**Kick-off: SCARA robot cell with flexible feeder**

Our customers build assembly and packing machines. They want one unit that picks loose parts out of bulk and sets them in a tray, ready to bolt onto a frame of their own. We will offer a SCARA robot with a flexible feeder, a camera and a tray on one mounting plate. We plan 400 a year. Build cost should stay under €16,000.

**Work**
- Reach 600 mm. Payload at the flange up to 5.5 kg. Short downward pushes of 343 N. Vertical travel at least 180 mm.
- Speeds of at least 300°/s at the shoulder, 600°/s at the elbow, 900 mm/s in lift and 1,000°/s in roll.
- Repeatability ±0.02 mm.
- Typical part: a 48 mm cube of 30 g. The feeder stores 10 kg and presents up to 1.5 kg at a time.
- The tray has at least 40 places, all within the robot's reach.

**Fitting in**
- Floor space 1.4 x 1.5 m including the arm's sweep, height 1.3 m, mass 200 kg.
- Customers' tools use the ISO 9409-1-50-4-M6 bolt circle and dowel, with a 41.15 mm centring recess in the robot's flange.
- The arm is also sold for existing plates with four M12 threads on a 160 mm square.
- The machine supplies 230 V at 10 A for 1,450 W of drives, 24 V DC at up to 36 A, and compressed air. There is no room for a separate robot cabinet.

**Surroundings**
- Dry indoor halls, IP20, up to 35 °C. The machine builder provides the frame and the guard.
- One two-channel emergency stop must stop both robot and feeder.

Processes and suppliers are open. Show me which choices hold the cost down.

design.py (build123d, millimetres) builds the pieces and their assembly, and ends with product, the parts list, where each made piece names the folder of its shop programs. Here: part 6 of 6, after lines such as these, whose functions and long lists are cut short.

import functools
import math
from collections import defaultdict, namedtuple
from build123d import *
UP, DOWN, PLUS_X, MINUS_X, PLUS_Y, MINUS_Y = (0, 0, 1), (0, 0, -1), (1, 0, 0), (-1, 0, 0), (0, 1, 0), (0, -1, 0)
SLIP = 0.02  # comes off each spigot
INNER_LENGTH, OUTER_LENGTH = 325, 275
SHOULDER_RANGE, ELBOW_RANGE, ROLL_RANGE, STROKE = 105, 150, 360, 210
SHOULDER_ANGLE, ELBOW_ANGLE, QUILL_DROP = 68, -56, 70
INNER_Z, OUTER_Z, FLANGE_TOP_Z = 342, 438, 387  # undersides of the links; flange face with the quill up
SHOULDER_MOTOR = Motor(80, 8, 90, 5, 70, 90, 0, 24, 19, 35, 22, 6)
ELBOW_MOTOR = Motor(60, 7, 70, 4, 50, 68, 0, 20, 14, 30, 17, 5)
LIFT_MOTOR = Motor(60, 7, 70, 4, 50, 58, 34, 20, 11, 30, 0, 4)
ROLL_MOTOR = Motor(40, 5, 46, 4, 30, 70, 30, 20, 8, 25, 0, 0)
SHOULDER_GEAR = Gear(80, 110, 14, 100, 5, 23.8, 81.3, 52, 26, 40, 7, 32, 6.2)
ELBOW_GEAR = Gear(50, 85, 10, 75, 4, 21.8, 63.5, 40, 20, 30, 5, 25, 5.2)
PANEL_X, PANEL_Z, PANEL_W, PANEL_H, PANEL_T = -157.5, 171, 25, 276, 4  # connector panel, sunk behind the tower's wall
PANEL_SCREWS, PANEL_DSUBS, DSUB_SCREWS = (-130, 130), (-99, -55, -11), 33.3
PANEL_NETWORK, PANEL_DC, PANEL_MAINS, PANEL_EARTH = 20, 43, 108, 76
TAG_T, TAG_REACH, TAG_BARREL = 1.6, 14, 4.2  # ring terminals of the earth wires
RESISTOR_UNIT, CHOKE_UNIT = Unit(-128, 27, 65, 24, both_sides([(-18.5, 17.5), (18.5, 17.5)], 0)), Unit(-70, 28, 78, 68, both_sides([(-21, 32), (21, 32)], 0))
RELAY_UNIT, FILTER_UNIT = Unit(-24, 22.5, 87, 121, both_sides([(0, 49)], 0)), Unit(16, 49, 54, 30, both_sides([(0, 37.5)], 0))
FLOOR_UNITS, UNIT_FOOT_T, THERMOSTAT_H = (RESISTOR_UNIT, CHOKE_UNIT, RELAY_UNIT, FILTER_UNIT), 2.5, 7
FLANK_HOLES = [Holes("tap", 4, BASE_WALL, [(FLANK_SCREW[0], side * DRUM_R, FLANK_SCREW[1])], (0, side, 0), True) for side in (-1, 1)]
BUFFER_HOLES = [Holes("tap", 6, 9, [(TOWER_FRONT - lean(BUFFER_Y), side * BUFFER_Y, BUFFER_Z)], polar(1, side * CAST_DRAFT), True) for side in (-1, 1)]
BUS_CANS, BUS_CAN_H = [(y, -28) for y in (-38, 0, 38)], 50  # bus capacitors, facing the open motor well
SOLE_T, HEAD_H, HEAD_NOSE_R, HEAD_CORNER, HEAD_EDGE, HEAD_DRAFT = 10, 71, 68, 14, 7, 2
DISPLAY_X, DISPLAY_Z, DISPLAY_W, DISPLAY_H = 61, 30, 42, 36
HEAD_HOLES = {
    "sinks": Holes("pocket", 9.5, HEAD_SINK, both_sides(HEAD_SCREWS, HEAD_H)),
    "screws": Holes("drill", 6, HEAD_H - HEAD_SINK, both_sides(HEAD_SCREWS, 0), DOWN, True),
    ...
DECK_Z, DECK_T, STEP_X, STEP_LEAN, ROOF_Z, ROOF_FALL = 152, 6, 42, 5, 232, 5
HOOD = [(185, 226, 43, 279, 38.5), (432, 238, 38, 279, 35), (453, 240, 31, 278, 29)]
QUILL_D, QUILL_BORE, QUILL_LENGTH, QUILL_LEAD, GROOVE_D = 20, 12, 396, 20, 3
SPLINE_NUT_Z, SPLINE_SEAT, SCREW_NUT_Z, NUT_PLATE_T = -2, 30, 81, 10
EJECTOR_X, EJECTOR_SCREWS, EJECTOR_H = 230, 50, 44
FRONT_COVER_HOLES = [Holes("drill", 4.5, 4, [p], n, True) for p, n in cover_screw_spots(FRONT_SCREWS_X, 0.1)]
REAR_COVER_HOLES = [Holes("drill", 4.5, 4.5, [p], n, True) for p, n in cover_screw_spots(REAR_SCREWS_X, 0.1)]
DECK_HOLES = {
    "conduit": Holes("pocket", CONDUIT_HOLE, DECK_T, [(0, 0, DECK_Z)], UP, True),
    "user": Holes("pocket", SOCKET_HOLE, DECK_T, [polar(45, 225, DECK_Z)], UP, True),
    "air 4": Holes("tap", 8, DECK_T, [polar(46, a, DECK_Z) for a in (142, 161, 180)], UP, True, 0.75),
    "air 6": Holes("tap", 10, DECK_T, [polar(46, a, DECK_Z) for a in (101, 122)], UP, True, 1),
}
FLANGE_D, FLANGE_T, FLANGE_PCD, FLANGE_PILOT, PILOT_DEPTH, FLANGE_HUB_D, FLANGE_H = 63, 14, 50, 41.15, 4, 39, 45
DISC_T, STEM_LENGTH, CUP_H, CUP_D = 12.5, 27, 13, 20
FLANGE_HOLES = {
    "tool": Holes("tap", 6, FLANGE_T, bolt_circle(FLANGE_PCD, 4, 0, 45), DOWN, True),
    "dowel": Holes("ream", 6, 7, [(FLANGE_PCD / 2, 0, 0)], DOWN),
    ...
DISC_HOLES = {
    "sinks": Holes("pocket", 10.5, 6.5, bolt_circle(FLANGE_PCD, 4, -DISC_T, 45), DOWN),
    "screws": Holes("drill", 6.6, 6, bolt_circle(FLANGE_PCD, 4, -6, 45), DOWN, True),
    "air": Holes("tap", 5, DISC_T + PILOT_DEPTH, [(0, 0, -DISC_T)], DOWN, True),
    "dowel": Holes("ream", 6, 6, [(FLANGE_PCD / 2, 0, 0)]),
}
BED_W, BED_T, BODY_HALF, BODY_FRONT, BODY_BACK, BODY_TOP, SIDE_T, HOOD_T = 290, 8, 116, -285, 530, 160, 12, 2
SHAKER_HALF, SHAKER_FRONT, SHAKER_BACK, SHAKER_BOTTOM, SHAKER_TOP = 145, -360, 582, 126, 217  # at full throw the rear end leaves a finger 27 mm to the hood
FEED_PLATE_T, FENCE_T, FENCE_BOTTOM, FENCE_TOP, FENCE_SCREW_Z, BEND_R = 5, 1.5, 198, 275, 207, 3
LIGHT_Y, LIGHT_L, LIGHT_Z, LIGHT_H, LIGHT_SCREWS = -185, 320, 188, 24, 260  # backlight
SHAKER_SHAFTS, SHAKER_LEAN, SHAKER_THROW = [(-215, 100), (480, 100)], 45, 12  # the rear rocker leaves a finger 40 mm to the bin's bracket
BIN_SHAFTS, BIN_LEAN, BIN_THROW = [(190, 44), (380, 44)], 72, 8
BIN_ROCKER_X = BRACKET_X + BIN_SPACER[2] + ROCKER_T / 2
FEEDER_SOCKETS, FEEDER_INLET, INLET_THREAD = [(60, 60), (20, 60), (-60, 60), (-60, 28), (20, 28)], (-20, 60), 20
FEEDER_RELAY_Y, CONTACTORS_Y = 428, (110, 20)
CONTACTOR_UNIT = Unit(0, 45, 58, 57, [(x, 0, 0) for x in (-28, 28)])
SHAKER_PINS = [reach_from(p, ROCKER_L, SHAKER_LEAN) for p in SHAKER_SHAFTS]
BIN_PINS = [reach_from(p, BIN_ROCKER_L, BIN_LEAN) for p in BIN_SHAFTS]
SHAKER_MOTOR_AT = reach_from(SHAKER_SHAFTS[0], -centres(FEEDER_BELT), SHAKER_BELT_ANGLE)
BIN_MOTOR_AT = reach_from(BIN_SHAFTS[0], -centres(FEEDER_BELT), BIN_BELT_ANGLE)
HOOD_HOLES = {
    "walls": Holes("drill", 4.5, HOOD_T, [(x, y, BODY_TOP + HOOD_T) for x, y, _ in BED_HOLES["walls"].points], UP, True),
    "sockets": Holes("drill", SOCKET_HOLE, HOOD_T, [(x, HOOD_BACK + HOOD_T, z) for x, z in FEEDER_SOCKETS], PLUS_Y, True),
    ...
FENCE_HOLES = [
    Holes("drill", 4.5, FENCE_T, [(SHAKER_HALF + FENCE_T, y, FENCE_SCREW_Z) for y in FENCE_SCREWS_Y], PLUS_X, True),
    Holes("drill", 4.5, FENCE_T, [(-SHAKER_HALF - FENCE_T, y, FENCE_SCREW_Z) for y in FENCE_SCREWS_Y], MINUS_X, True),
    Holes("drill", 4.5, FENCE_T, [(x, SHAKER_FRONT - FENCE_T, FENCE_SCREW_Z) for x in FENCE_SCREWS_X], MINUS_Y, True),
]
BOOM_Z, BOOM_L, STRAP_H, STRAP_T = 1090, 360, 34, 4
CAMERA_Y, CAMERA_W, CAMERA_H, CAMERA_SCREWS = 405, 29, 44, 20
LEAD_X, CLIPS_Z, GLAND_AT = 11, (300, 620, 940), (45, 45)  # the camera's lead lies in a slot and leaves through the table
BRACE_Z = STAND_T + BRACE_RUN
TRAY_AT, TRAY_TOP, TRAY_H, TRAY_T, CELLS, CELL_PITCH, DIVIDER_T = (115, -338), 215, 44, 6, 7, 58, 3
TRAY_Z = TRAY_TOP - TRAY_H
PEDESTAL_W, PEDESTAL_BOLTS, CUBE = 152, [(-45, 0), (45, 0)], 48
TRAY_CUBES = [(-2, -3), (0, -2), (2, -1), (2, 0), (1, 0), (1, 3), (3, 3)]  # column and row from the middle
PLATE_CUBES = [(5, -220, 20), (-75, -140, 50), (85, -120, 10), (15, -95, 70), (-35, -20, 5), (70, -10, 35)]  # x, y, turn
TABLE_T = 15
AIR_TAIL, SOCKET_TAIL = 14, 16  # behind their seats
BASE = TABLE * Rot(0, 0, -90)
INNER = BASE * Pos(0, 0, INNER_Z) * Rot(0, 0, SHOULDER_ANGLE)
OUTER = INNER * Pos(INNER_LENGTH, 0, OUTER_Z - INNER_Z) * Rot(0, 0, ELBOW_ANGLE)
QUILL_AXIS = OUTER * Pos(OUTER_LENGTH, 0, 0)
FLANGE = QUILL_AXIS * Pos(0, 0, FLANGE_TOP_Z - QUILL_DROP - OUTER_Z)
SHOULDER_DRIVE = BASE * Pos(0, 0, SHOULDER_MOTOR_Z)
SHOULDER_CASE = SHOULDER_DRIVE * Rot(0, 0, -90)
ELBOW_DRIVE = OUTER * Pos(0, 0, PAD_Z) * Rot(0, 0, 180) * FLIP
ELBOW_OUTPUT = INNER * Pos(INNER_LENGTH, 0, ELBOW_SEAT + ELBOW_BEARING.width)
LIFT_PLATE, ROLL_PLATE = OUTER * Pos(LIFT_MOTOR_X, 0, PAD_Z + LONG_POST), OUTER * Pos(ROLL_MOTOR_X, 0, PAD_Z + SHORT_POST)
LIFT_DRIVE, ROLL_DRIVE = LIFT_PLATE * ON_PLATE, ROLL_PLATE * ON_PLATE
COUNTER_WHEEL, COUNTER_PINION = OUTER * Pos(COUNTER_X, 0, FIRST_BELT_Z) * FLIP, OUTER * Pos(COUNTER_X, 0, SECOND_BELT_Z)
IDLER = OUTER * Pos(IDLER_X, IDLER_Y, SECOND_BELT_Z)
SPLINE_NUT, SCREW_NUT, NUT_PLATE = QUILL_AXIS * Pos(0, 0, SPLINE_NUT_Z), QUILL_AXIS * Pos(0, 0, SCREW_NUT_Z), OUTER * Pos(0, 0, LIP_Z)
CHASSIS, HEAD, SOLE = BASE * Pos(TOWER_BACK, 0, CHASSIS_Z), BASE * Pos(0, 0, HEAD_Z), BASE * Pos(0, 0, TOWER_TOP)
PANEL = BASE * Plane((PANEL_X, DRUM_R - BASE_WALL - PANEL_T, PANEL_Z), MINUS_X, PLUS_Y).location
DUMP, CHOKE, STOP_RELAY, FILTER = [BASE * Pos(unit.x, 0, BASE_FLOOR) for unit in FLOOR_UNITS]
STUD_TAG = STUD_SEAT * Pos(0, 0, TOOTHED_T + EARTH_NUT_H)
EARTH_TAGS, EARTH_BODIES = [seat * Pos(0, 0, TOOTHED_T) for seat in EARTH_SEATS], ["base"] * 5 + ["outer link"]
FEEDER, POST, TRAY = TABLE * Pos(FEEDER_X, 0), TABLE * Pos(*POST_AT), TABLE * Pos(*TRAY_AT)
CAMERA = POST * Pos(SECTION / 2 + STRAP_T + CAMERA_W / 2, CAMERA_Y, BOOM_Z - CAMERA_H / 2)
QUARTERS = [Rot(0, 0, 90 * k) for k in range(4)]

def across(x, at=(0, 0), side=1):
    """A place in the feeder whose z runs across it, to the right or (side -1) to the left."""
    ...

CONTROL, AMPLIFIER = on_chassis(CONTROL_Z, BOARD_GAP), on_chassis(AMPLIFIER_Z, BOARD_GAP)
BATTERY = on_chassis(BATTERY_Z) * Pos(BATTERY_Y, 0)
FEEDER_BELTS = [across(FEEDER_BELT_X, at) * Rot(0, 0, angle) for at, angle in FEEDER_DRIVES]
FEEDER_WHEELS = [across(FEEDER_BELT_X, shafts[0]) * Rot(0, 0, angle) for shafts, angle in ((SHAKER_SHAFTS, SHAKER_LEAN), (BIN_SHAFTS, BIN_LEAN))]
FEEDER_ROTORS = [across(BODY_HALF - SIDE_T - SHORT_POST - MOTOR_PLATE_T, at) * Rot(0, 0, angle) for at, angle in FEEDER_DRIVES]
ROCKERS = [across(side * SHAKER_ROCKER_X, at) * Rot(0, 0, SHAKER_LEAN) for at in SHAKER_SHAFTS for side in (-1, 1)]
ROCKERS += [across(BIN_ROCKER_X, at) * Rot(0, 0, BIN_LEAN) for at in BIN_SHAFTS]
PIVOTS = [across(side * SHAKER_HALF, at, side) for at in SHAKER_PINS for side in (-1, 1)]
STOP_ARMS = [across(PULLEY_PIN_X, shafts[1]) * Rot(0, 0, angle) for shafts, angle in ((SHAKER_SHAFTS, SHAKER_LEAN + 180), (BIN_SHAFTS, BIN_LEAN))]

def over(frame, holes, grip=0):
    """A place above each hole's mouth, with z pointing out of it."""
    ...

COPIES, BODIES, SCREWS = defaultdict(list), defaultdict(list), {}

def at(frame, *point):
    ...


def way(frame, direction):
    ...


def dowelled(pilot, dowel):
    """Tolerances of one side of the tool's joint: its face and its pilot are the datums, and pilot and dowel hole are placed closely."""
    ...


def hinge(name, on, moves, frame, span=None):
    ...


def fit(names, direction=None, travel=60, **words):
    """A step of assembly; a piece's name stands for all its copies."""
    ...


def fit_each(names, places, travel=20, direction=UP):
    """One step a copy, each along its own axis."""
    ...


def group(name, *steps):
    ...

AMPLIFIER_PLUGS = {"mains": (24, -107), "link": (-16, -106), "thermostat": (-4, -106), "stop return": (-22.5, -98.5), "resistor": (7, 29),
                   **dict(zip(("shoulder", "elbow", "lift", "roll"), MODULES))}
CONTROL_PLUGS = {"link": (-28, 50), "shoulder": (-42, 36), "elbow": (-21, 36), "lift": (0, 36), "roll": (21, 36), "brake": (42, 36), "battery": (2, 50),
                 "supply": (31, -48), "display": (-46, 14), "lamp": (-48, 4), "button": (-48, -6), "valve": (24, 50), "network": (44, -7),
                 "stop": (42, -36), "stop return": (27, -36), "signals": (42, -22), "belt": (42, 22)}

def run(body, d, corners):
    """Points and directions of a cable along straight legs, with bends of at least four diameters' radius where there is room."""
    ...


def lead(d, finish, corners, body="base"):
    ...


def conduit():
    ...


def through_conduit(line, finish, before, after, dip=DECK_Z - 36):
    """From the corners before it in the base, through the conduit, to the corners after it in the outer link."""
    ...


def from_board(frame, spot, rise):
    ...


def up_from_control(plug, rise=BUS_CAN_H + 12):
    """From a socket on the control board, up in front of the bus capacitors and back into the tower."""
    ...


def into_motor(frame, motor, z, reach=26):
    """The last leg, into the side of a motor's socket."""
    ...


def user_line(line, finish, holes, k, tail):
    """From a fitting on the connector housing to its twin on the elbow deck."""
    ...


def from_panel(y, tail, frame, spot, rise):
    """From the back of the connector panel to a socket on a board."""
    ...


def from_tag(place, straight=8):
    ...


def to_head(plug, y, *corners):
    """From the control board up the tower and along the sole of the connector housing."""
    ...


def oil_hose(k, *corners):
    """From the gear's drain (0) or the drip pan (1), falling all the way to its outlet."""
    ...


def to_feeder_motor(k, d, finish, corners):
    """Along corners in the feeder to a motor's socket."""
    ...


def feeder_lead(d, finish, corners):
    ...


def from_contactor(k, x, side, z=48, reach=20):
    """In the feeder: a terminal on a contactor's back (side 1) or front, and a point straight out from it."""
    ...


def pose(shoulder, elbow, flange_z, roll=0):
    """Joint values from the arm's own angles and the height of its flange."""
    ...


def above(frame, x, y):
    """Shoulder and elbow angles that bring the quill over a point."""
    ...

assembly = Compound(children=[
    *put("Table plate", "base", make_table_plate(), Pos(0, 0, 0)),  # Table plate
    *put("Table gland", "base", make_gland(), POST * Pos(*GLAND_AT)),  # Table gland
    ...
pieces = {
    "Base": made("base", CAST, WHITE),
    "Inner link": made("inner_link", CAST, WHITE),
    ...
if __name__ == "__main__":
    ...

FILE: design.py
    # Rails: 230 V AC 10 A from the mains inlet passes line filter and choke to the amplifier board: fuse, mains relay, charging thermistor with
    #   its bypass relay, bridge and 1680 uF make the 325 V bus (at 1450 W: 8.7 A in the line, 2.4 A of ripple in each capacitor).
    #   24 V DC 6.3 A from the DC inlet feeds the control board, which makes 5 V and 3.3 V; the 3.6 V battery backs the encoders.
    #   The feeder has its own 24 V DC 30 A supply (11.7 A at rated power, 23.2 A with both motors at their peak); the camera takes 3 W over its network lead.
    # Shoulder, elbow, lift and roll motors (12, 7.5, 4.5 and 3.3 A peak): one 20 A power module each, by its 5 mm orange cable.
    # Braking: above 385 V the amplifier board's chopper puts the bus on the 39 ohm resistor (9.9 A, 3.8 kW against 3.3 kW from shoulder and
    #   elbow at their peaks), which the base's floor cools; its thermostat lies in the amplifier's 24 V feed and so drops the mains relay.
    # Earth: the mains inlet's wire ends on a screw of its own in the base's floor. From three more screws there, one 1.5 mm2 wire each goes to the
    #   panel's stud, the chassis and the outer link. Each end has its own tag, and each screw one tag, on a toothed washer and bare metal.
    # The motors' encoders: one serial input each on the control board, by its 4 mm green cable.
    # Lift and roll brakes (0.3 A each, on one line), ejector valve with its vacuum switch, lamp, display and release button: control board, 3 mm grey cables.
    # Stop button and gate: two channels and a reset go from the system socket to the base's safety relay, which shuts the arm off twice over.
    #   Its first path breaks the 24 V feed of the arm's two brakes and of the amplifier's 15 V converter. Its second breaks their 0 V return, by a cable
    #   and plug to each board that hold no other line. Either alone sets both brakes and takes the supply from the gates; the mains relay opens, and
    #   break contacts empty the bus into the resistor and short the shoulder and elbow motors. The controller reads both back at each stop and
    #   doesn't start again if one has stayed closed. The third and fourth paths go by the system socket to the feeder's stop socket.
    # The release button feeds both brakes from the unswitched 24 V, whatever the stop circuit and the controller do.
    # Feeder motors (built-in drivers and brakes; 5.2 A rated, 11 A peak): each has two 28 A pins of the feeder's inlet, a 12.5 A fuse, 1.5 mm2 cores,
    #   one 20 A pole of each of two contactors in series, and the data socket. The feeder's safety relay switches only the two coils (0.13 A), and
    #   has their mirror contacts in its reset loop. Relay, coils, backlight and lamp (1.3 A) hang on the last two pins and the 2 A fuse. There is no fan.
    # Each cable holds all the cores of its load, out and back; the plugs on the cables' ends are left out
    POWER, FEEDBACK, SIGNAL, AIR, EARTH = "orange plastic", "green plastic", "grey plastic", "#3c8cdc plastic", "#9acd32 plastic"
    ejector_union = DECK_HOLES["air 6"].points[0][:2]
    QUILL_TOP, HOSE_CROWN = FLANGE_T + QUILL_LENGTH, HOOD[1][0] - QUILL_DROP / 2
    GROMMET_X, GROMMET_Y, _ = HOOD_HOLES["grommet"].points[0]
    feeder_inlet, feeder_data, feeder_stop, feeder_fuse, *motor_fuses = [(x, y - SOCKET_TAIL, z) for holes in ("inlet", "sockets") for x, y, z in HOOD_HOLES[holes].points]
    mains_earth, link_earth, panel_earth, chassis_earth, chassis_tag, link_tag = EARTH_TAGS
    feeder_lamp, stop_socket = over(FEEDER, HOOD_HOLES["lamp"])[0], over(FEEDER, HOOD_HOLES["sockets"])[1]
    RELAY_SIDE, SOCKETS_Z, OVER_MOTOR = RELAY_UNIT.width / 2, FEEDER_SOCKETS[0][1], BODY_TOP - 20
    from_data = [feeder_data, (feeder_data[0], 465, SOCKETS_Z), (feeder_data[0], 400, 122)]
    cables = [
        conduit(),
        lead(5, POWER, [*from_board(AMPLIFIER, AMPLIFIER_PLUGS["shoulder"], 62), at(BASE, -95, -38, 190),
                        *into_motor(SHOULDER_CASE, SHOULDER_MOTOR, 14 - SHOULDER_MOTOR.body, 38)]),
        lead(4, FEEDBACK, [*from_board(CONTROL, CONTROL_PLUGS["shoulder"], 36), at(BASE, -90, -52, 156),
                           *into_motor(SHOULDER_CASE, SHOULDER_MOTOR, -SHOULDER_MOTOR.body - SHOULDER_MOTOR.encoder / 2, 38)]),
        through_conduit("elbow power", POWER, from_board(AMPLIFIER, AMPLIFIER_PLUGS["elbow"], 36),
                        [at(OUTER, -34, -46, DECK_Z - 36), *into_motor(ELBOW_DRIVE, ELBOW_MOTOR, 14 - ELBOW_MOTOR.body, 32)]),
        through_conduit("elbow encoder", FEEDBACK, up_from_control("elbow"),
                        [at(OUTER, 30, -40, DECK_Z - 30), *into_motor(ELBOW_DRIVE, ELBOW_MOTOR, -ELBOW_MOTOR.body - ELBOW_MOTOR.encoder / 2, -30)], DECK_Z - 30),
        through_conduit("lift power", POWER, from_board(AMPLIFIER, AMPLIFIER_PLUGS["lift"], 32),
                        [at(OUTER, 28, -35, DECK_Z - 36), *into_motor(LIFT_DRIVE, LIFT_MOTOR, 14 - LIFT_MOTOR.body)]),
        through_conduit("brake", SIGNAL, up_from_control("brake"),
                        [at(OUTER, 52, -40, DECK_Z - 30), *into_motor(LIFT_DRIVE, LIFT_MOTOR, -LIFT_MOTOR.body - LIFT_MOTOR.brake / 2, 22)]),
        through_conduit("lift encoder", FEEDBACK, up_from_control("lift"),
                        [at(OUTER, 54, -48, DECK_Z - 32), *into_motor(LIFT_DRIVE, LIFT_MOTOR, -LIFT_MOTOR.body - LIFT_MOTOR.brake - LIFT_MOTOR.encoder / 2)]),
        through_conduit("roll power", POWER, from_board(AMPLIFIER, AMPLIFIER_PLUGS["roll"], 32),
                        [at(OUTER, 36, -46, 111), at(OUTER, 100, -46, 111), *into_motor(ROLL_DRIVE, ROLL_MOTOR, 14 - ROLL_MOTOR.body, 20)]),
        through_conduit("roll encoder", FEEDBACK, up_from_control("roll"),
                        [at(OUTER, 40, -54, 120), at(OUTER, 112, -54, 160),
                         *into_motor(ROLL_DRIVE, ROLL_MOTOR, -ROLL_MOTOR.body - ROLL_MOTOR.brake - ROLL_MOTOR.encoder / 2, 20)]),
        # The lift brake's line goes on to the roll brake
        lead(3, SIGNAL, [*into_motor(LIFT_DRIVE, LIFT_MOTOR, -LIFT_MOTOR.body - LIFT_MOTOR.brake / 2, -26)[::-1],
                         *into_motor(ROLL_DRIVE, ROLL_MOTOR, -ROLL_MOTOR.body - ROLL_MOTOR.brake / 2, 20)], "outer link"),
        through_conduit("valve", SIGNAL, up_from_control("valve", BUS_CAN_H + 16),
                        [at(OUTER, *p) for p in ((42, 40, 108), (160, 40, 108), (190, 10, 106), (EJECTOR_X - 8, 10, 106))]),
        user_line("user", SIGNAL, "user", 0, SOCKET_TAIL),
        *[user_line(f"air 4 {letter}", AIR, "air 4", k, AIR_TAIL) for k, letter in enumerate("abc")],
        user_line("air 6 b", AIR, "air 6", 1, AIR_TAIL),
        # The first 6 mm line passes the ejector's two supply ports on its way to the deck, where its union stays shut until a tube is pushed in.
        through_conduit("air 6 a", AIR, [at(HEAD, *HEAD_HOLES["air 6"].points[0][:2], z) for z in (HEAD_H - AIR_TAIL, 24)],
                        [at(OUTER, *p) for p in ((48, 38, 116), (166, 36, 124), (184, -9, 124), (EJECTOR_X - 8, -9, 124))]),
        lead(6, AIR, [at(OUTER, *p) for p in ((*ejector_union, DECK_Z - AIR_TAIL), (*ejector_union, 118),
                                              (172, 46, 124), (190, 9, 124), (EJECTOR_X - 8, 9, 124))], "outer link"),
        # The vacuum hose runs down the quill's bore. Its loop in the hood rises and falls by half the stroke; it is drawn at one height
        {"d": 4, "finish": AIR, "through": [
            ["outer link", at(NUT_PLATE, EJECTOR_X, 0, NUT_PLATE_T + EJECTOR_H), list(UP)], ["outer link", at(OUTER, EJECTOR_X, 0, HOSE_CROWN - 28), list(UP)],
            ["outer link", at(OUTER, (EJECTOR_X + OUTER_LENGTH) / 2, 0, HOSE_CROWN), way(OUTER, PLUS_X)],
            ["outer link", at(QUILL_AXIS, 0, 0, HOSE_CROWN - 28), list(DOWN)],
            ["quill", at(FLANGE, 0, 0, QUILL_TOP), list(DOWN)], ["quill", at(FLANGE, 0, 0, PILOT_DEPTH + 13.5), list(DOWN)]]},
        lead(6, "black plastic", [*[at(PANEL, 0, PANEL_MAINS, z) for z in (PANEL_T - SOCKET_TAIL, -32)],
                                  *[at(BASE, *p) for p in ((-105, 48, 275), (-90, 50, 120), (-4, 50, 100))], *[at(FILTER, 0, 18, FILTER_UNIT.height + z) for z in (30, 0)]]),
        lead(6, "black plastic", [*[at(FILTER, 0, -18, FILTER_UNIT.height + z) for z in (0, 30)], at(BASE, -4, -50, 100), at(BASE, -62, -50, 125),
                                  *[at(CHOKE, 0, -15, CHOKE_UNIT.height + z) for z in (30, 0)]]),
        lead(6, "black plastic", [*[at(CHOKE, 0, 15, CHOKE_UNIT.height + z) for z in (0, 45)], *from_board(AMPLIFIER, AMPLIFIER_PLUGS["mains"], 70)[::-1]]),
        lead(2.6, EARTH, [*[at(PANEL, 0, PANEL_MAINS - 5, z) for z in (PANEL_T - SOCKET_TAIL, -24)], at(BASE, -130, 62, 268), *from_tag(mains_earth, 18)[::-1]]),
        lead(2.6, EARTH, [*from_tag(STUD_TAG, 9), *[at(BASE, *p) for p in ((-136, 70, 222), (-136, 66, 56), (-136, 44, 36))], *from_tag(panel_earth, 10)[::-1]]),
        lead(2.6, EARTH, [*from_tag(chassis_earth, 10), *[at(BASE, *p) for p in ((-136, -44, 74), (-140, -70, 84), (-140, -70, 360))],
                          at(chassis_tag, TAG_REACH + 18, 0, 30), *from_tag(chassis_tag, 10)[::-1]]),
        through_conduit("earth", EARTH, [*from_tag(link_earth, 18), *[at(BASE, *p) for p in ((-128, -68, 32), (-132, -66, 300), (-135, -30, 365))]],
                        [at(OUTER, -37, -28, DECK_Z - 36), *from_tag(link_tag, 14)[::-1]]),
        oil_hose(0, (-92, -14, 186), (-100, -52, 82)),
        oil_hose(1, (-104, -14, 96), (-108, -56, 46)),
        lead(4, POWER, [*from_board(AMPLIFIER, AMPLIFIER_PLUGS["resistor"], 72),
                        *[at(DUMP, *p) for p in ((20, 38, 80), (0, 50, 14), (0, RESISTOR_UNIT.length / 2, 14))]]),
        lead(3, SIGNAL, [*from_board(AMPLIFIER, AMPLIFIER_PLUGS["thermostat"], 47), *[at(DUMP, 0, 0, RESISTOR_UNIT.height + THERMOSTAT_H + z) for z in (30, 0)]]),
        lead(5, "red plastic", from_panel(PANEL_DC, SOCKET_TAIL, CONTROL, CONTROL_PLUGS["supply"], 58)),
        lead(4, SIGNAL, from_panel(PANEL_NETWORK, SOCKET_TAIL, CONTROL, CONTROL_PLUGS["network"], 50)),
        *[lead(3, SIGNAL, from_panel(y, 8, CONTROL, CONTROL_PLUGS[plug], 40)) for y, plug in zip(PANEL_DSUBS[1:], ("signals", "belt"))],
        lead(5, SIGNAL, [*[at(PANEL, 0, PANEL_DSUBS[0], z) for z in (PANEL_T - 8, -26)], *[at(STOP_RELAY, x, 30, 100) for x in (-85, -RELAY_SIDE)]]),
        lead(4, SIGNAL, [*[at(STOP_RELAY, x, 36, 82) for x in (-RELAY_SIDE, -85)], *from_board(CONTROL, CONTROL_PLUGS["stop"], 40)[::-1]]),
        lead(3, SIGNAL, [*[at(STOP_RELAY, x, 24, 82) for x in (-RELAY_SIDE, -78)], *from_board(CONTROL, CONTROL_PLUGS["stop return"], 40)[::-1]]),
        lead(3, SIGNAL, [*[at(STOP_RELAY, x, 0, 100) for x in (-RELAY_SIDE, -70)], *from_board(AMPLIFIER, AMPLIFIER_PLUGS["stop return"], 40)[::-1]]),
        # The system plug's branch to the feeder lies on the table behind the robot; its branch to the stop button and gate is left out
        lead(5, "black plastic", [*[at(PANEL, 0, PANEL_DSUBS[0], PANEL_T + z) for z in (7, 27)], at(BASE, -205, 112, 2.6), at(BASE, -330, 60, 2.6),
                                  at(FEEDER, 200, 605, 2.6), at(FEEDER, 90, 605, 2.6), *[at(stop_socket, 0, 0, z) for z in (72, 9)]]),
        lead(3, SIGNAL, from_board(CONTROL, CONTROL_PLUGS["link"], 26) + from_board(AMPLIFIER, AMPLIFIER_PLUGS["link"], 26)[::-1]),
        *[lead(1.6, finish, [*from_board(CONTROL * Pos(side, 0), CONTROL_PLUGS["battery"], BUS_CAN_H + 17),
                             *[at(AMPLIFIER, side, *p) for p in ((5, BUS_CAN_H + 17), (55, 41))], *[at(BATTERY, 27 * side, 0, z) for z in (48, 12)]])
          for side, finish in ((-1, "red plastic"), (1, "black plastic"))],
        lead(3, SIGNAL, to_head("display", -27, (0, -27, 8), (24, 0, DISPLAY_Z), (DISPLAY_X - 14, 0, DISPLAY_Z))),
        *[lead(3, SIGNAL, to_head(device, y, (*HEAD_HOLES[device].points[0][:2], 8), (*HEAD_HOLES[device].points[0][:2], HEAD_H - SOCKET_TAIL)))
          for device, y in (("lamp", -22), ("button", 24))],
        *[feeder_lead(d, "red plastic", [(x, y - back, z) for (x, y, z), back in ((feeder_inlet, 0), (feeder_inlet, 20), (fuse, 20), (fuse, 0))])
          for d, fuse in zip((4, 5, 5), (feeder_fuse, *motor_fuses))],
        *[feeder_lead(5, "red plastic", [fuse, (fuse[0], 490, fuse[2]), (60 * side, 452, BED_T + 3), (60 * side, 330, BED_T + 3), (14 * side, 240, BED_T + 3),
                                         (14 * side, 190, BED_T + 3), *from_contactor(0, 14 * side, 1, reach=16)[::-1]]) for side, fuse in zip((-1, 1), motor_fuses)],
        *[feeder_lead(5, "red plastic", [from_contactor(0, x, -1)[0], from_contactor(1, x, 1)[0]]) for x in (-14, 14)],
        to_feeder_motor(0, 5, "red plastic", from_contactor(1, -14, -1)),
        to_feeder_motor(1, 5, "red plastic", [*from_contactor(1, 14, -1), (14, -29, OVER_MOTOR), (-40, BIN_MOTOR_AT[0] + 85, OVER_MOTOR)]),
        *[feeder_lead(4, SIGNAL, [(x, FEEDER_RELAY_Y - RELAY_SIDE, 105), (x, 395, 105), (x, 350, OVER_MOTOR), *[(x, y, z) for z in (OVER_MOTOR, 48)],
                                  (CONTACTOR_UNIT.width / 2, y, 48)]) for x, y in zip((36, 41), CONTACTORS_Y)],
        to_feeder_motor(0, 3, SIGNAL, [*from_data, *[(-68, y, OVER_MOTOR + 7) for y in (BIN_MOTOR_AT[0] + 60, SHAKER_MOTOR_AT[0] + 130)]]),
        to_feeder_motor(1, 3, SIGNAL, from_data),
        feeder_lead(4, "red plastic", [(*p, SOCKETS_Z) for p in (feeder_fuse[:2], (feeder_fuse[0], 495), (-30, 460), (-30, FEEDER_RELAY_Y + RELAY_SIDE))]),
        lead(4, SIGNAL, [at(FEEDER, *feeder_stop), at(FEEDER, feeder_stop[0], FEEDER_RELAY_Y + RELAY_SIDE, SOCKETS_Z)]),
        lead(3, "red plastic", [*[at(FEEDER, *p) for p in (feeder_fuse, (feeder_fuse[0], 495, SOCKETS_Z), (-80, 450, BED_T + 2), (-80, -150, BED_T + 2))],
                                *[at(feeder_lamp, 0, 0, -z) for z in (45, SOCKET_TAIL)]]),
        {"d": 4, "finish": "red plastic", "through": run("base", 4, [at(FEEDER, *p) for p in (
            feeder_fuse, (feeder_fuse[0], 495, SOCKETS_Z), (GROMMET_X, 445, 70), (GROMMET_X, 410, 140), (GROMMET_X, GROMMET_Y, 140),
            (GROMMET_X, GROMMET_Y, LIGHT_Z), (GROMMET_X, GROMMET_Y - 20, LIGHT_Z))])
         + [["shaker", at(FEEDER, GROMMET_X + 25, LIGHT_Y + LIGHT_L / 2, LIGHT_Z), list(MINUS_Y)]]},
        lead(5, "black plastic", [at(CAMERA, 0, 0, CAMERA_H), at(CAMERA, 0, 0, CAMERA_H + 45), at(POST, 24, 280, BOOM_Z + 45), at(POST, 24, 200, BOOM_Z),
                                  *[at(POST, *p) for p in ((24, 40, BOOM_Z), (25, 0, BOOM_Z - 45), (LEAD_X, 0, BOOM_Z - 110), (LEAD_X, 0, BRACE_Z + 130),
                                                           (GLAND_AT[0], 0, BRACE_Z + 70), (*GLAND_AT, BRACE_Z - 20), (*GLAND_AT, 3 - TABLE_T))]]),
    ]

    AHEAD, BEHIND, PANEL_OUT = way(BASE, PLUS_X), way(BASE, MINUS_X), way(PANEL, UP)
    tray_cubes, plate_cubes, bin_cubes = [[cube for cube in COPIES["Cube"] if cube in BODIES[body]] for body in ("base", "shaker", "bin")]
    # The belts are endless: each is laid in loose before its shafts are closed in, and is put on its pulleys at its "wound" step
    order = [
        fit("Table plate"), fit("Table gland", UP), fit("Base", UP), fit("Foot washer", UP, 30), fit("Foot bolt", UP, 50),
        *[fit(parts, path=[[0, 0, 40], way(BASE, (-110, 0, 0))])
          for parts in (["Braking resistor", *COPIES["Earth washer"][:4]], COPIES["Earth tag"][:4], ["Resistor screw", *COPIES["Earth screw"][:4]])],
        *[fit(unit, path=[[0, 0, 75], way(BASE, (-240, 0, 0))]) for unit in ("Line filter", "Safety relay-1", "Line choke")],
        fit("Unit screw", path=[[0, 0, 140], way(BASE, (-240, 0, 0))]),
        group("drip pan", fit("Drip pan"), fit("Oil fitting-2", BEHIND)),
        fit("Pan post", UP, 350), fit("@drip pan", BEHIND, 250), fit("Pan screw", UP, 220), fit("Oil outlet", way(BASE, MINUS_Y), 30),
        fit("Drain plug-1", way(BASE, MINUS_Y), 20),
        *fit_each("Shoulder buffer", [over(BASE, holes)[0] for holes in BUFFER_HOLES]),
        *fit_each("Flank screw", [over(BASE, holes)[0] for holes in FLANK_HOLES]),
        group("shoulder drive",
              fit("Shoulder adapter"), fit("Shoulder seal", UP), fit("Oil fitting-1", DOWN), fit(["Shoulder motor", "Shoulder rotor", "Shoulder encoder"], DOWN),
              fit("Shoulder motor screw", DOWN, 130), fit("Shoulder key", path=[way(BASE, (0, 8, 0)), [0, 0, 60]]), fit("Shoulder wave generator", UP),
              fit("Shaft end washer-1", UP), fit("Shaft end screw-1", UP), fit("Adapter O-ring", UP)),
        group("shoulder output",
              fit(["Shoulder bearing inner ring", "Shoulder bearing outer ring"]), fit("Shoulder hub", UP), fit("Shoulder shim", DOWN), fit("Shoulder flexspline", DOWN),
              fit("Shoulder clamp ring", DOWN), fit("Shoulder cup screw", DOWN), fit("Hub dowel", UP)),
        # The gear is meshed on the bench, in view from its open motor end: the two splines first, then the wave generator, turning slowly.
        group("shoulder gear",
              fit("Shoulder housing"), fit("Shoulder O-ring", UP), fit("@shoulder output", UP, 80), fit("Shoulder circular spline", DOWN),
              fit("Shoulder spline screw", DOWN), fit("@shoulder drive", DOWN), fit("Adapter screw", DOWN, 130)),
        fit("@shoulder gear", UP, 320), fit("Shoulder bearing screw", UP),
        fit("Inner link", UP, 120), fit("Link plug", DOWN, 20),
        fit("Inner link screw", UP, 130), fit("Filler plug", UP, 110), fit("Elbow buffer", UP), fit("Lifting eye", UP),
        # One flat ring presses both rings of the bearing home, over guide studs, while the hub is backed through the housing's bore.
        group("elbow output",
              fit("Elbow housing"), fit("Elbow output seal", DOWN), fit("Elbow hub", DOWN), fit("Elbow dowel", DOWN), fit("Drain plug-2", DOWN),
              fit(["Elbow bearing inner ring", "Elbow bearing outer ring"], DOWN), fit("Elbow bearing screw", DOWN), fit("Elbow shim", UP),
              fit("Elbow flexspline", UP), fit("Elbow clamp ring", UP), fit("Elbow cup screw", UP),
              fit("Elbow circular spline", UP), fit("Elbow spline screw", UP), fit("Elbow O-ring", UP)),
        fit("@elbow output", UP, 100), fit("Elbow screw ring", DOWN), fit("Elbow output screw", DOWN), fit("Elbow cap", DOWN), fit("Elbow cap screw", DOWN),
        group("outer frame",
              fit("Outer link"), fit("Elbow seal", DOWN), fit(["Elbow motor", "Elbow rotor", "Elbow encoder"], UP, 120), fit("Elbow motor screw", UP, 120),
              fit("Elbow key", path=[way(ELBOW_DRIVE, (0, 8, 0)), [0, 0, -40]]), fit("Elbow wave generator", DOWN), fit("Shaft end washer-2", DOWN),
              fit("Shaft end screw-2", DOWN)),
        fit("@outer frame", UP, 80), fit("Outer link screw", UP, 130), fit("Dipstick plug", UP, 120),
        fit("Earth washer-6", UP, 120), fit("Earth tag-6", UP, 120), fit("Earth screw-6", UP, 120),
        fit(["Spline nut", "Spline nut ring"], UP, 110), fit("Spline ring screw", UP, 90), fit("Roll pulley", UP), fit("Roll pulley screw", UP),
        fit("Roll motor post", UP, 100), fit("Lift motor post", UP, 100),
        group("countershaft",
              fit("Countershaft"), fit("Large counter pulley", DOWN), fit("Small counter pulley", UP), fit("Counter pin", way(OUTER, PLUS_Y), 45),
              fit(["Counter bearing inner ring-1", "Counter bearing outer ring-1"], DOWN), fit(["Counter bearing inner ring-2", "Counter bearing outer ring-2"], UP)),
        fit("@countershaft", UP, 100), fit("Second roll belt", in_place="wound"),
        group("idler", fit("Idler post"), fit(["Idler stud", "Idler roller"], DOWN)),
        group("roll drive",
              fit("Roll motor plate"), fit(["Roll motor", "Roll rotor", "Roll brake", "Roll encoder"], UP), fit("Roll motor screw", UP, 140), fit("Roll motor pulley", DOWN),
              fit("Roll set screw", way(OUTER, MINUS_X), 40)),
        fit("@roll drive", UP, 100), fit("First roll belt", in_place="wound"), fit("Roll plate screw", UP, 110), fit("Nut plate dowel", UP),
        group("screw nut",
              fit("Nut plate"), fit(["Screw nut ring", "Screw nut", "Quill"], UP, 240), fit("Screw ring screw", UP), fit("Lift pulley", DOWN, 220),
              fit("Lift pulley screw", DOWN), fit("Bumper-2", UP), fit("Stroke collar", UP), fit("Collar screw", way(OUTER, PLUS_Y), 30),
              fit("@idler", DOWN), fit("Idler washer", UP), fit("Idler screw", UP)),
        fit("@screw nut", UP, 220), fit("Nut plate screw", UP),
        group("lift drive",
              fit("Motor plate-1"), fit(["Lift motor", "Lift rotor", "Lift brake", "Lift encoder"], UP), fit("Lift motor screw", UP, 130),
              fit("Lift key", path=[way(LIFT_DRIVE, (0, 8, 0)), [0, 0, -40]]), fit("Lift motor pulley", DOWN), fit("Lift set screw", way(OUTER, MINUS_X), 40),
              fit("Lift end washer", DOWN), fit("Lift end screw", DOWN)),
        fit("@lift drive", UP, 100), fit("Lift belt", in_place="wound"), fit("Lift plate screw", UP, 130), fit("Ejector", UP), fit("Ejector screw", UP),
        fit("Bumper-1", DOWN, 45), fit("Tool flange", DOWN, 45), fit("Flange ball", way(OUTER, MINUS_X), 30), fit("Flange set screw", way(OUTER, MINUS_X), 30),
        fit("Flange screw", way(OUTER, PLUS_Y), 30),
        group("tool", fit("Tool disc"), fit("Tool dowel", UP), fit("Hose nipple", UP), fit("Cup stem", DOWN), fit("Suction cup", DOWN)),
        fit("@tool", DOWN, 30), fit("Tool screw", DOWN, 30),
        group("chassis",
              fit("Chassis"), fit(["Power module", "Rectifier"], AHEAD), fit("Module screw", AHEAD), fit("Board standoff", AHEAD), fit(["Control board", "Amplifier board"], AHEAD),
              fit("Board screw", AHEAD), fit("Encoder battery", AHEAD), fit("Battery screw", AHEAD),
              fit("Earth washer-5", AHEAD), fit("Earth tag-5", AHEAD), fit("Earth screw-5", AHEAD),
              fit("Sill post", BEHIND), fit("Chassis sill", BEHIND), fit("Sill screw", BEHIND)),
        group("panel",
              fit("Connector panel"), fit(["Signal socket", "Mains inlet", "DC inlet-1", "Data socket-1"], PANEL_OUT), fit("Panel nut", way(PANEL, DOWN)),
              fit(["Jack post", "Earth stud"], PANEL_OUT),
              *[fit(part, way(PANEL, DOWN)) for part in ("Earth washer-7", "Earth nut-1", "Earth tag-7", "Stud washer", "Stud lock washer", "Earth nut-2")]),
        fit("@panel", path=[way(PANEL, (0, 0, -45)), way(BASE, (-60, 0, 0))]), fit("Panel screw", PANEL_OUT, 30),
        fit("Housing sole", UP), fit("Sole screw", UP),
        group("connector housing",
              fit("Connector housing"), fit("Status display", AHEAD), fit(COPIES["Small air fitting"][:3] + COPIES["Large air fitting"][:2], UP),
              fit(["Status lamp", "Brake release button", "User socket-1", "Conduit fitting-1"], UP), fit(["Housing nut", "Conduit nut-1"], DOWN, 80),
              fit("Harness insert-1", UP)),
        fit("@connector housing", UP), fit("Housing screw", UP, 90), fit("Seam strip", UP, 300),
        group("rear cover",
              fit("Rear cover"), fit(COPIES["Small air fitting"][3:] + COPIES["Large air fitting"][2:], UP), fit("Conduit fitting-2", UP),
              fit("Conduit nut-2", DOWN, 90), fit("User socket-2", UP), fit("Deck nut", DOWN, 90), fit("Harness insert-2", UP)),
        fit("@rear cover", UP, 160), fit("Front cover", UP, 300),
        *fit_each("Cover screw", [over(OUTER, holes)[0] for holes in FRONT_COVER_HOLES + REAR_COVER_HOLES]), fit("Nose screw", way(OUTER, PLUS_X), 20),
        # The harness hangs down the tower and out of the open bay, and is plugged into the boards before the chassis closes it.
        # Its 200 mm of spare length then folds into the bay; the leads are drawn without it
        fit("@chassis", BEHIND, 80), fit("Chassis screw", BEHIND, 80),

        # The feeder's drives go on its right wall before the body is closed.
        *[group(f"feeder drive {k + 1}",
                fit(f"Motor plate-{k + 2}"), fit([f"Feeder motor-{k + 1}", f"Feeder motor shaft-{k + 1}"], MINUS_X),
                fit(COPIES["Feeder motor screw"][4 * k:4 * k + 4], MINUS_X, 160), fit(f"Feeder key-{k + 1}", path=[way(place, (0, 8, 0)), [40, 0, 0]]),
                fit(f"Feeder motor pulley-{k + 1}", PLUS_X), fit(f"Feeder set screw-{k + 1}", way(place, PLUS_X), 40)) for k, place in enumerate(FEEDER_BELTS)],
        group("shaker shaft", fit("Shaker shaft-1"), fit("Rocker pulley-1", PLUS_X, 120), fit("Pulley pin-1", way(FEEDER_WHEELS[0], PLUS_Y))),
        group("bin shaft", fit("Bin shaft-1"), fit("Rocker pulley-2", PLUS_X, 120), fit("Pulley pin-2", way(FEEDER_WHEELS[1], PLUS_Y))),
        *[group(f"rear shaft {k + 1}", fit(shaft), fit(f"Stop arm-{k + 1}", PLUS_X, 120), fit(f"Stop arm pin-{k + 1}", way(STOP_ARMS[k], PLUS_Y)))
          for k, shaft in enumerate(("Shaker shaft-2", "Bin shaft-2"))],
        *[group(f"stop {k}", fit(f"Stop screw-{k}"), fit(f"Stop sleeve-{k}", PLUS_X)) for k in (1, 2)],
        group("feeder body",
              fit("Feeder wall-2"), fit(COPIES["Shaft bush"][1::2], PLUS_X), fit("Feeder motor post", MINUS_X), fit("@shaker shaft", MINUS_X, 90),
              fit("@bin shaft", MINUS_X, 90), *[fit(f"@{part} {k}", MINUS_X, 90) for part in ("stop", "rear shaft") for k in (1, 2)],
              fit("@feeder drive 1", MINUS_X), fit("@feeder drive 2", MINUS_X),
              fit("Feeder belt", in_place="wound"), fit("Feeder plate screw", MINUS_X), fit("Feeder wall-1", MINUS_X, 90),
              fit(COPIES["Shaft bush"][::2], MINUS_X, 90), fit(COPIES["Set collar"][::2], MINUS_X), fit(COPIES["Set collar"][1::2], PLUS_X),
              fit("Set collar screw", PLUS_Y, 15), fit("Feeder bed", DOWN), fit("Wall screw", DOWN),
              fit(["Safety relay-2", "Feeder contactor"], UP, 160), fit(["Feeder relay screw", "Contactor screw"], UP, 160)),
        fit("@feeder body", MINUS_X, 300), fit("Bed bolt", UP, 30),
        group("feeder hood",
              fit("Feeder hood"), fit(["Feeder inlet", "Data socket-2", "Fuse holder", "Motor fuse holder", "Stop socket"], PLUS_Y),
              fit([*COPIES["Hood nut"][:-1], "Inlet nut"], MINUS_Y),
              fit("Feeder lamp", MINUS_Y), fit(COPIES["Hood nut"][-1], PLUS_Y), fit("Grommet", UP)),
        fit("@feeder hood", UP, 170), fit("Hood screw", UP), fit("Hood front screw", MINUS_Y),
        *[group(f"rocker {k + 1}", fit(f"Rocker-{k + 1}"), fit(f"Rocker bush-{k + 1}", way(place, DOWN))) for k, place in enumerate(PIVOTS)],
        *[group(f"pivot {k + 1}", fit(f"Pivot screw-{k + 1}"), fit(f"Thrust washer-{k + 1}", way(place, DOWN))) for k, place in enumerate(PIVOTS)],
        *[group(f"bin rocker {k}",
                fit(f"Bin rocker-{k}"), fit([f"Bin bearing {ring} ring-{2 * k - 1}" for ring in ("inner", "outer")], MINUS_X), fit(f"Bin spacer-{2 * k}", PLUS_X),
                fit([f"Bin bearing {ring} ring-{2 * k}" for ring in ("inner", "outer")], PLUS_X), fit(f"Bin pivot screw-{k}", PLUS_X),
                fit(f"Bin spacer-{2 * k - 1}", MINUS_X)) for k in (1, 2)],
        group("bin bracket",
              fit("Bin bracket"), fit("@bin rocker 1", PLUS_X), fit("@bin rocker 2", PLUS_X), fit("Bin pivot washer", MINUS_X), fit("Bin pivot nut", MINUS_X)),
        fit("@bin bracket", MINUS_X), *fit_each(COPIES["Rocker pin"][4:], ROCKERS[4:], 35, PLUS_Y),
        *fit_each([f"@rocker {k + 1}" for k in range(4)], PIVOTS, 22), *fit_each(COPIES["Rocker pin"][:4], ROCKERS, 35, MINUS_Y),
        group("shaker",
              fit("Shaker side-1"), fit(["Shaker end", "Backlight"], PLUS_X), fit("Shaker side-2", PLUS_X), fit(COPIES["Shaker screw"][:6], MINUS_X),
              fit(COPIES["Shaker screw"][6:], PLUS_X), fit("Feed plate", UP), fit("Feed plate screw", UP), fit("Fence side", UP), fit("Fence front", UP),
              *[fit(COPIES["Fence screw"][4 * k:4 * k + 4], holes.way) for k, holes in enumerate(FENCE_HOLES)]),
        fit("@shaker", UP, 260), *fit_each([f"@pivot {k + 1}" for k in range(4)], PIVOTS, 40), fit(plate_cubes, UP),
        group("bin",
              fit("Bin"), fit("Bin back", PLUS_Y), fit("Bin cradle", DOWN, 90), fit("Bin bar", UP), fit("Bin bar screw-1", MINUS_X), fit("Bin bar screw-2", PLUS_X),
              fit("Bin cheek", DOWN, 70), fit(COPIES["Cheek screw"][:2], PLUS_X), fit(COPIES["Cheek screw"][2:], MINUS_X)),
        fit("@bin", UP), fit("Cradle screw", UP), fit(bin_cubes[:4], UP, 150), fit(bin_cubes[4:], UP, 100),
        group("boom",
              fit("Boom"), fit("Slot nut-3", PLUS_Y, 80), fit("Slot nut-4", PLUS_Y), fit("Camera bracket", PLUS_X), fit("Camera bracket screw", PLUS_X),
              fit("Camera", PLUS_X), fit("Camera screw", MINUS_X), fit("Lens", DOWN)),
        group("post",
              fit("Post"), fit(COPIES["Slot nut"][:2], DOWN, 145), fit("Post stand", DOWN), fit("Post screw", DOWN), fit("Brace", UP),
              fit("Brace foot screw", UP), fit("Brace head screw-1", PLUS_X), fit("Brace head screw-2", MINUS_X), fit("Post strap", MINUS_Y),
              fit("Brace through screw", PLUS_Y, 90), fit("Brace nut", MINUS_Y), fit("@boom", PLUS_Y), fit("Boom screw", MINUS_Y, 80)),
        fit("@post", UP), fit("Stand bolt", UP), fit("Slot clip", PLUS_X, 15),
        fit("Pedestal floor", UP, 30), fit("Pedestal washer", UP, 30), fit("Pedestal bolt", UP, 30), *fit_each("Pedestal side", QUARTERS, 30, MINUS_Y), fit("Tray floor", UP, 30),
        *fit_each("Tray wall", QUARTERS, 20, MINUS_Y), fit(COPIES["Tray divider"][:CELLS - 1], UP, 42), fit(COPIES["Tray divider"][CELLS - 1:], UP, 42),
        fit(tray_cubes, UP, 40),
    ]

    cube_seats = ["Tray floor-1"] * len(TRAY_CUBES) + ["Feed plate-1"] * len(PLATE_CUBES) + ["Bin-1"] * 4 + bin_cubes[:4]
    TOOL_LENGTH = DISC_T + STEM_LENGTH + CUP_H
    PICK, PLACE = above(FEEDER, *PLATE_CUBES[0][:2]), above(TRAY, -CELL_PITCH, 0)
    PICK_Z, PLACE_Z = SHAKER_TOP + FEED_PLATE_T + CUBE + TOOL_LENGTH + 0.5, TRAY_Z + TRAY_T + CUBE + TOOL_LENGTH
    CLEAR_Z = FLANGE_TOP_Z - 2
    product = {
        "name": "SCARA robot with flexible feeder",
        "yearly": 400,
        "pieces": pieces,
        "bodies": dict(BODIES),
        # Seals, dowels and spring pins are drawn at their nominal size; they are sold with their interference
        # The screws of the drives and of the feeder go in with medium threadlocker, which is not listed as a join
        "joins": [
            ["Shoulder bearing outer ring-1", "Shoulder housing-1", "press"], ["Shoulder bearing inner ring-1", "Shoulder hub-1", "press"],
            ["Elbow bearing outer ring-1", "Elbow housing-1", "press"], ["Elbow bearing inner ring-1", "Elbow hub-1", "press"],
            *[[plug, "Inner link-1", "press"] for plug in COPIES["Link plug"]],
            ["Shoulder seal-1", "Shoulder adapter-1", "press"], ["Elbow seal-1", "Outer link-1", "press"],
            ["Elbow output seal-1", "Elbow housing-1", "press"], ["Elbow buffer-1", "Inner link-1", "press"],
            *[[dowel, "Elbow hub-1", "press"] for dowel in COPIES["Elbow dowel"]],
            ["Hub dowel-1", "Shoulder hub-1", "press"], ["Tool dowel-1", "Tool disc-1", "press"],
            *[[dowel, "Outer link-1", "press"] for dowel in COPIES["Nut plate dowel"]],
            *[[ring, "Countershaft-1", "press"] for ring in COPIES["Counter bearing inner ring"]],
            *[[pin, "Countershaft-1", "press"] for pin in COPIES["Counter pin"]],
            *[[insert, fitting, "press"] for insert, fitting in zip(COPIES["Harness insert"], COPIES["Conduit fitting"])],
            *[[clip, "Post-1", "snap"] for clip in COPIES["Slot clip"]],
            ["Tool flange-1", "Quill-1", "clamp"], ["Stroke collar-1", "Quill-1", "clamp"],
            ["Bumper-1", "Quill-1", "press"], ["Bumper-2", "Quill-1", "press"],
            ["Suction cup-1", "Cup stem-1", "press"], ["Status display-1", "Connector housing-1", "glue"],
            *[[module, "Amplifier board-1", "solder"] for module in COPIES["Power module"] + COPIES["Rectifier"]],
            *[[bush, f"Feeder wall-{k % 2 + 1}", "press"] for k, bush in enumerate(COPIES["Shaft bush"])],
            *[[part, seat, "press"] for parts, seats in (("Rocker bush", "Rocker"), ("Stop arm pin", "Stop arm"), ("Stop sleeve", "Stop screw"))
              for part, seat in zip(COPIES[parts], COPIES[seats])],
            *[[pin, rocker, "press"] for pin, rocker in zip(COPIES["Rocker pin"], COPIES["Rocker"] + COPIES["Bin rocker"])],
            *[[ring, f"Bin rocker-{k // 2 + 1}", "press"] for k, ring in enumerate(COPIES["Bin bearing outer ring"])],
            *[[pin, pulley, "press"] for pin, pulley in zip(COPIES["Pulley pin"], COPIES["Rocker pulley"])],
            ["Bin back-1", "Bin-1", "weld"], ["Bin cradle-1", "Bin-1", "weld"],
            *[[side, floor, "glue"] for side in COPIES["Pedestal side"] for floor in ("Pedestal floor-1", "Tray floor-1")],
            *[[part, "Tray floor-1", "glue"] for part in COPIES["Tray wall"] + COPIES["Tray divider"]],
            *[[cube, seat, "rests"] for cube, seat in zip(COPIES["Cube"], cube_seats)],
        ],
        # The ranges are the arm's own. In this cell the inner link would meet the feeder's bin at -44 degrees from straight ahead:
        # the controller limits the shoulder to -42 on that side, and keeps the tool off fence and tray.
        "joints": [
            hinge("shoulder", "base", "inner link", INNER, [-SHOULDER_RANGE - SHOULDER_ANGLE, SHOULDER_RANGE - SHOULDER_ANGLE]),
            hinge("elbow", "inner link", "outer link", ELBOW_OUTPUT, [-ELBOW_RANGE - ELBOW_ANGLE, ELBOW_RANGE - ELBOW_ANGLE]),
            hinge("roll", "outer link", "spline nut", SPLINE_NUT, [-ROLL_RANGE, ROLL_RANGE]),
            {"name": "lift", "type": "slide", "on": "spline nut", "moves": "quill", "at": at(SPLINE_NUT, 0, 0, 0), "axis": list(UP), "range": [QUILL_DROP - STROKE, QUILL_DROP]},
            hinge("shoulder rotor", "base", "shoulder rotor", SHOULDER_DRIVE),
            hinge("elbow rotor", "outer link", "elbow rotor", OUTER),
            hinge("screw nut", "outer link", "screw nut", SCREW_NUT),
            hinge("lift rotor", "outer link", "lift rotor", LIFT_PLATE),
            hinge("countershaft", "outer link", "countershaft", COUNTER_PINION),
            hinge("roll rotor", "outer link", "roll rotor", ROLL_PLATE),
            hinge("idler", "outer link", "idler", IDLER),
            hinge("shake", "base", "front rocker", across(0, SHAKER_SHAFTS[0]), [0, SHAKER_THROW]),
            hinge("rear rocker", "base", "rear rocker", across(0, SHAKER_SHAFTS[1])),
            hinge("shaker pivot", "front rocker", "shaker", across(0, SHAKER_PINS[0])),
            hinge("shaker rotor", "base", "shaker rotor", FEEDER_ROTORS[0]),
            hinge("dispense", "base", "bin rocker", across(0, BIN_SHAFTS[0]), [-BIN_THROW, BIN_THROW]),
            hinge("rear bin rocker", "base", "rear bin rocker", across(0, BIN_SHAFTS[1])),
            hinge("bin pivot", "bin rocker", "bin", across(BIN_ROCKER_X, BIN_PINS[0])),
            hinge("bin rotor", "base", "bin rotor", FEEDER_ROTORS[1]),
        ],
        "loops": [
            {"between": ["shaker", "rear rocker"], "at": at(FEEDER, 0, *SHAKER_PINS[1]), "axis": list(PLUS_X)},
            {"between": ["bin", "rear bin rocker"], "at": at(FEEDER, BIN_ROCKER_X, *BIN_PINS[1]), "axis": list(PLUS_X)},
        ],
        "stops": [
            {"joint": "lift", "at": QUILL_DROP, "between": ["Bumper-1", "Spline nut-1"]},
            {"joint": "lift", "at": QUILL_DROP - STROKE, "between": ["Bumper-2", "Screw nut-1"]},
        ],
        "couples": [
            {"follows": "shoulder rotor", "drive": "shoulder", "ratio": -SHOULDER_GEAR.ratio, "between": ["Shoulder wave generator-1", "Shoulder flexspline-1"], "unit": True},
            {"follows": "elbow rotor", "drive": "elbow", "ratio": ELBOW_GEAR.ratio, "between": ["Elbow wave generator-1", "Elbow flexspline-1"], "unit": True},
            # The screw nut also turns with the roll, so that the quill keeps its height; only the lift's share is listed
            {"follows": "screw nut", "drive": "lift", "ratio": -360 / QUILL_LEAD, "between": ["Screw nut-1", "Quill-1"], "unit": True},
            {"follows": "lift rotor", "drive": "screw nut", "between": ["Lift motor pulley-1", "Lift pulley-1"], "belt": "Lift belt-1"},
            {"follows": "countershaft", "drive": "roll", "between": ["Small counter pulley-1", "Roll pulley-1"], "belt": "Second roll belt-1"},
            {"follows": "roll rotor", "drive": "countershaft", "between": ["Roll motor pulley-1", "Large counter pulley-1"], "belt": "First roll belt-1"},
            {"follows": "idler", "drive": "roll", "between": ["Idler roller-1", "Roll pulley-1"], "belt": "Second roll belt-1", "crossed": True},
            {"follows": "shaker rotor", "drive": "shake", "between": ["Feeder motor pulley-1", "Rocker pulley-1"], "belt": "Feeder belt-1"},
            {"follows": "bin rotor", "drive": "dispense", "between": ["Feeder motor pulley-2", "Rocker pulley-2"], "belt": "Feeder belt-2"},
        ],
        "drives": [
            {"joint": "shoulder", "by": ["Shoulder motor-1", "Shoulder rotor-1"], "rated": 118, "peak": 300, "speed": 386},
            {"joint": "elbow", "by": ["Elbow motor-1", "Elbow rotor-1"], "rated": 39, "peak": 98, "speed": 720},
            {"joint": "lift", "by": ["Lift motor-1", "Lift rotor-1"], "rated": 170, "peak": 343, "speed": 1100, "brake": True, "with": "roll"},
            {"joint": "roll", "by": ["Roll motor-1", "Roll rotor-1"], "rated": 3.4, "peak": 9, "speed": 1200, "brake": True},
            # The feeder's drivers limit the peak to what the belts bear.
            {"joint": "shake", "by": ["Feeder motor-1", "Feeder motor shaft-1"], "rated": 8.2, "peak": 20, "speed": 600, "brake": True},
            {"joint": "dispense", "by": ["Feeder motor-2", "Feeder motor shaft-2"], "rated": 8.2, "peak": 20, "speed": 600, "brake": True},
        ],
        "tools": [{"on": "Tool flange-1", "at": at(FLANGE, 0, 0, 0), "payload_kg": 5.5}],
        "cables": cables,
        "order": order,
        # Tools are interchangeable. The arm's own dowel holes are reamed through both pieces, which then stay a set.
        "tolerances": {
            "Tool flange": dowelled(FLANGE_PILOT, FLANGE_HOLES["dowel"]),
            "Tool disc": dowelled(FLANGE_PILOT - 2 * SLIP, DISC_HOLES["dowel"]),
            "together": [["Shoulder hub", "Inner link"], ["Elbow hub", "Inner link"], ["Nut plate", "Outer link"]],
        },
        "show": [
            {"move": {**pose(SHOULDER_ANGLE, ELBOW_ANGLE, CLEAR_Z), "dispense": BIN_THROW, "shake": SHAKER_THROW}, "seconds": 0.5},
            {"move": {"dispense": -BIN_THROW, "shake": 0}, "seconds": 0.3},
            {"move": {**pose(*PICK, CLEAR_Z, 135), "dispense": 0}, "seconds": 1.4},
            {"move": pose(*PICK, PICK_Z, 135), "seconds": 0.5},
            {"move": pose(*PICK, CLEAR_Z, 135), "seconds": 0.5},
            {"move": pose(*PLACE, CLEAR_Z, -sum(PLACE) - 90), "seconds": 1.4},
            {"move": pose(*PLACE, PLACE_Z, -sum(PLACE) - 90), "seconds": 0.6},
            {"move": {"lift": 0}, "seconds": 0.4},
            {"move": {"shoulder": 0, "elbow": 0, "roll": 0}, "seconds": 0.6},
        ],
        "stands": False,
        "mounted": ["Table plate-1"],
        "carries": [{"on": ["Tool flange-1"], "newtons": 54}, {"on": ["Bin-1"], "newtons": 100}, {"on": ["Feed plate-1"], "newtons": 15}],
        "spec": {"grams": 169200, "volts": 230, "watts": 1450, "ip": 20, "mates": [["Tool flange-1", "PCD 50"], ["Base-1", "holes 160"]],
                 "loads": [{"on": "Tool flange-1", "newtons": 343, "way": [0, 0, 1]}],
                 "flows": [{"of": "air", "bar": 0.8, "in": at(FLANGE, 0, 0, -DISC_T - STEM_LENGTH - 4), "out": at(FLANGE, 0, 0, PILOT_DEPTH + 11), "bore": 1.8}]},
    }
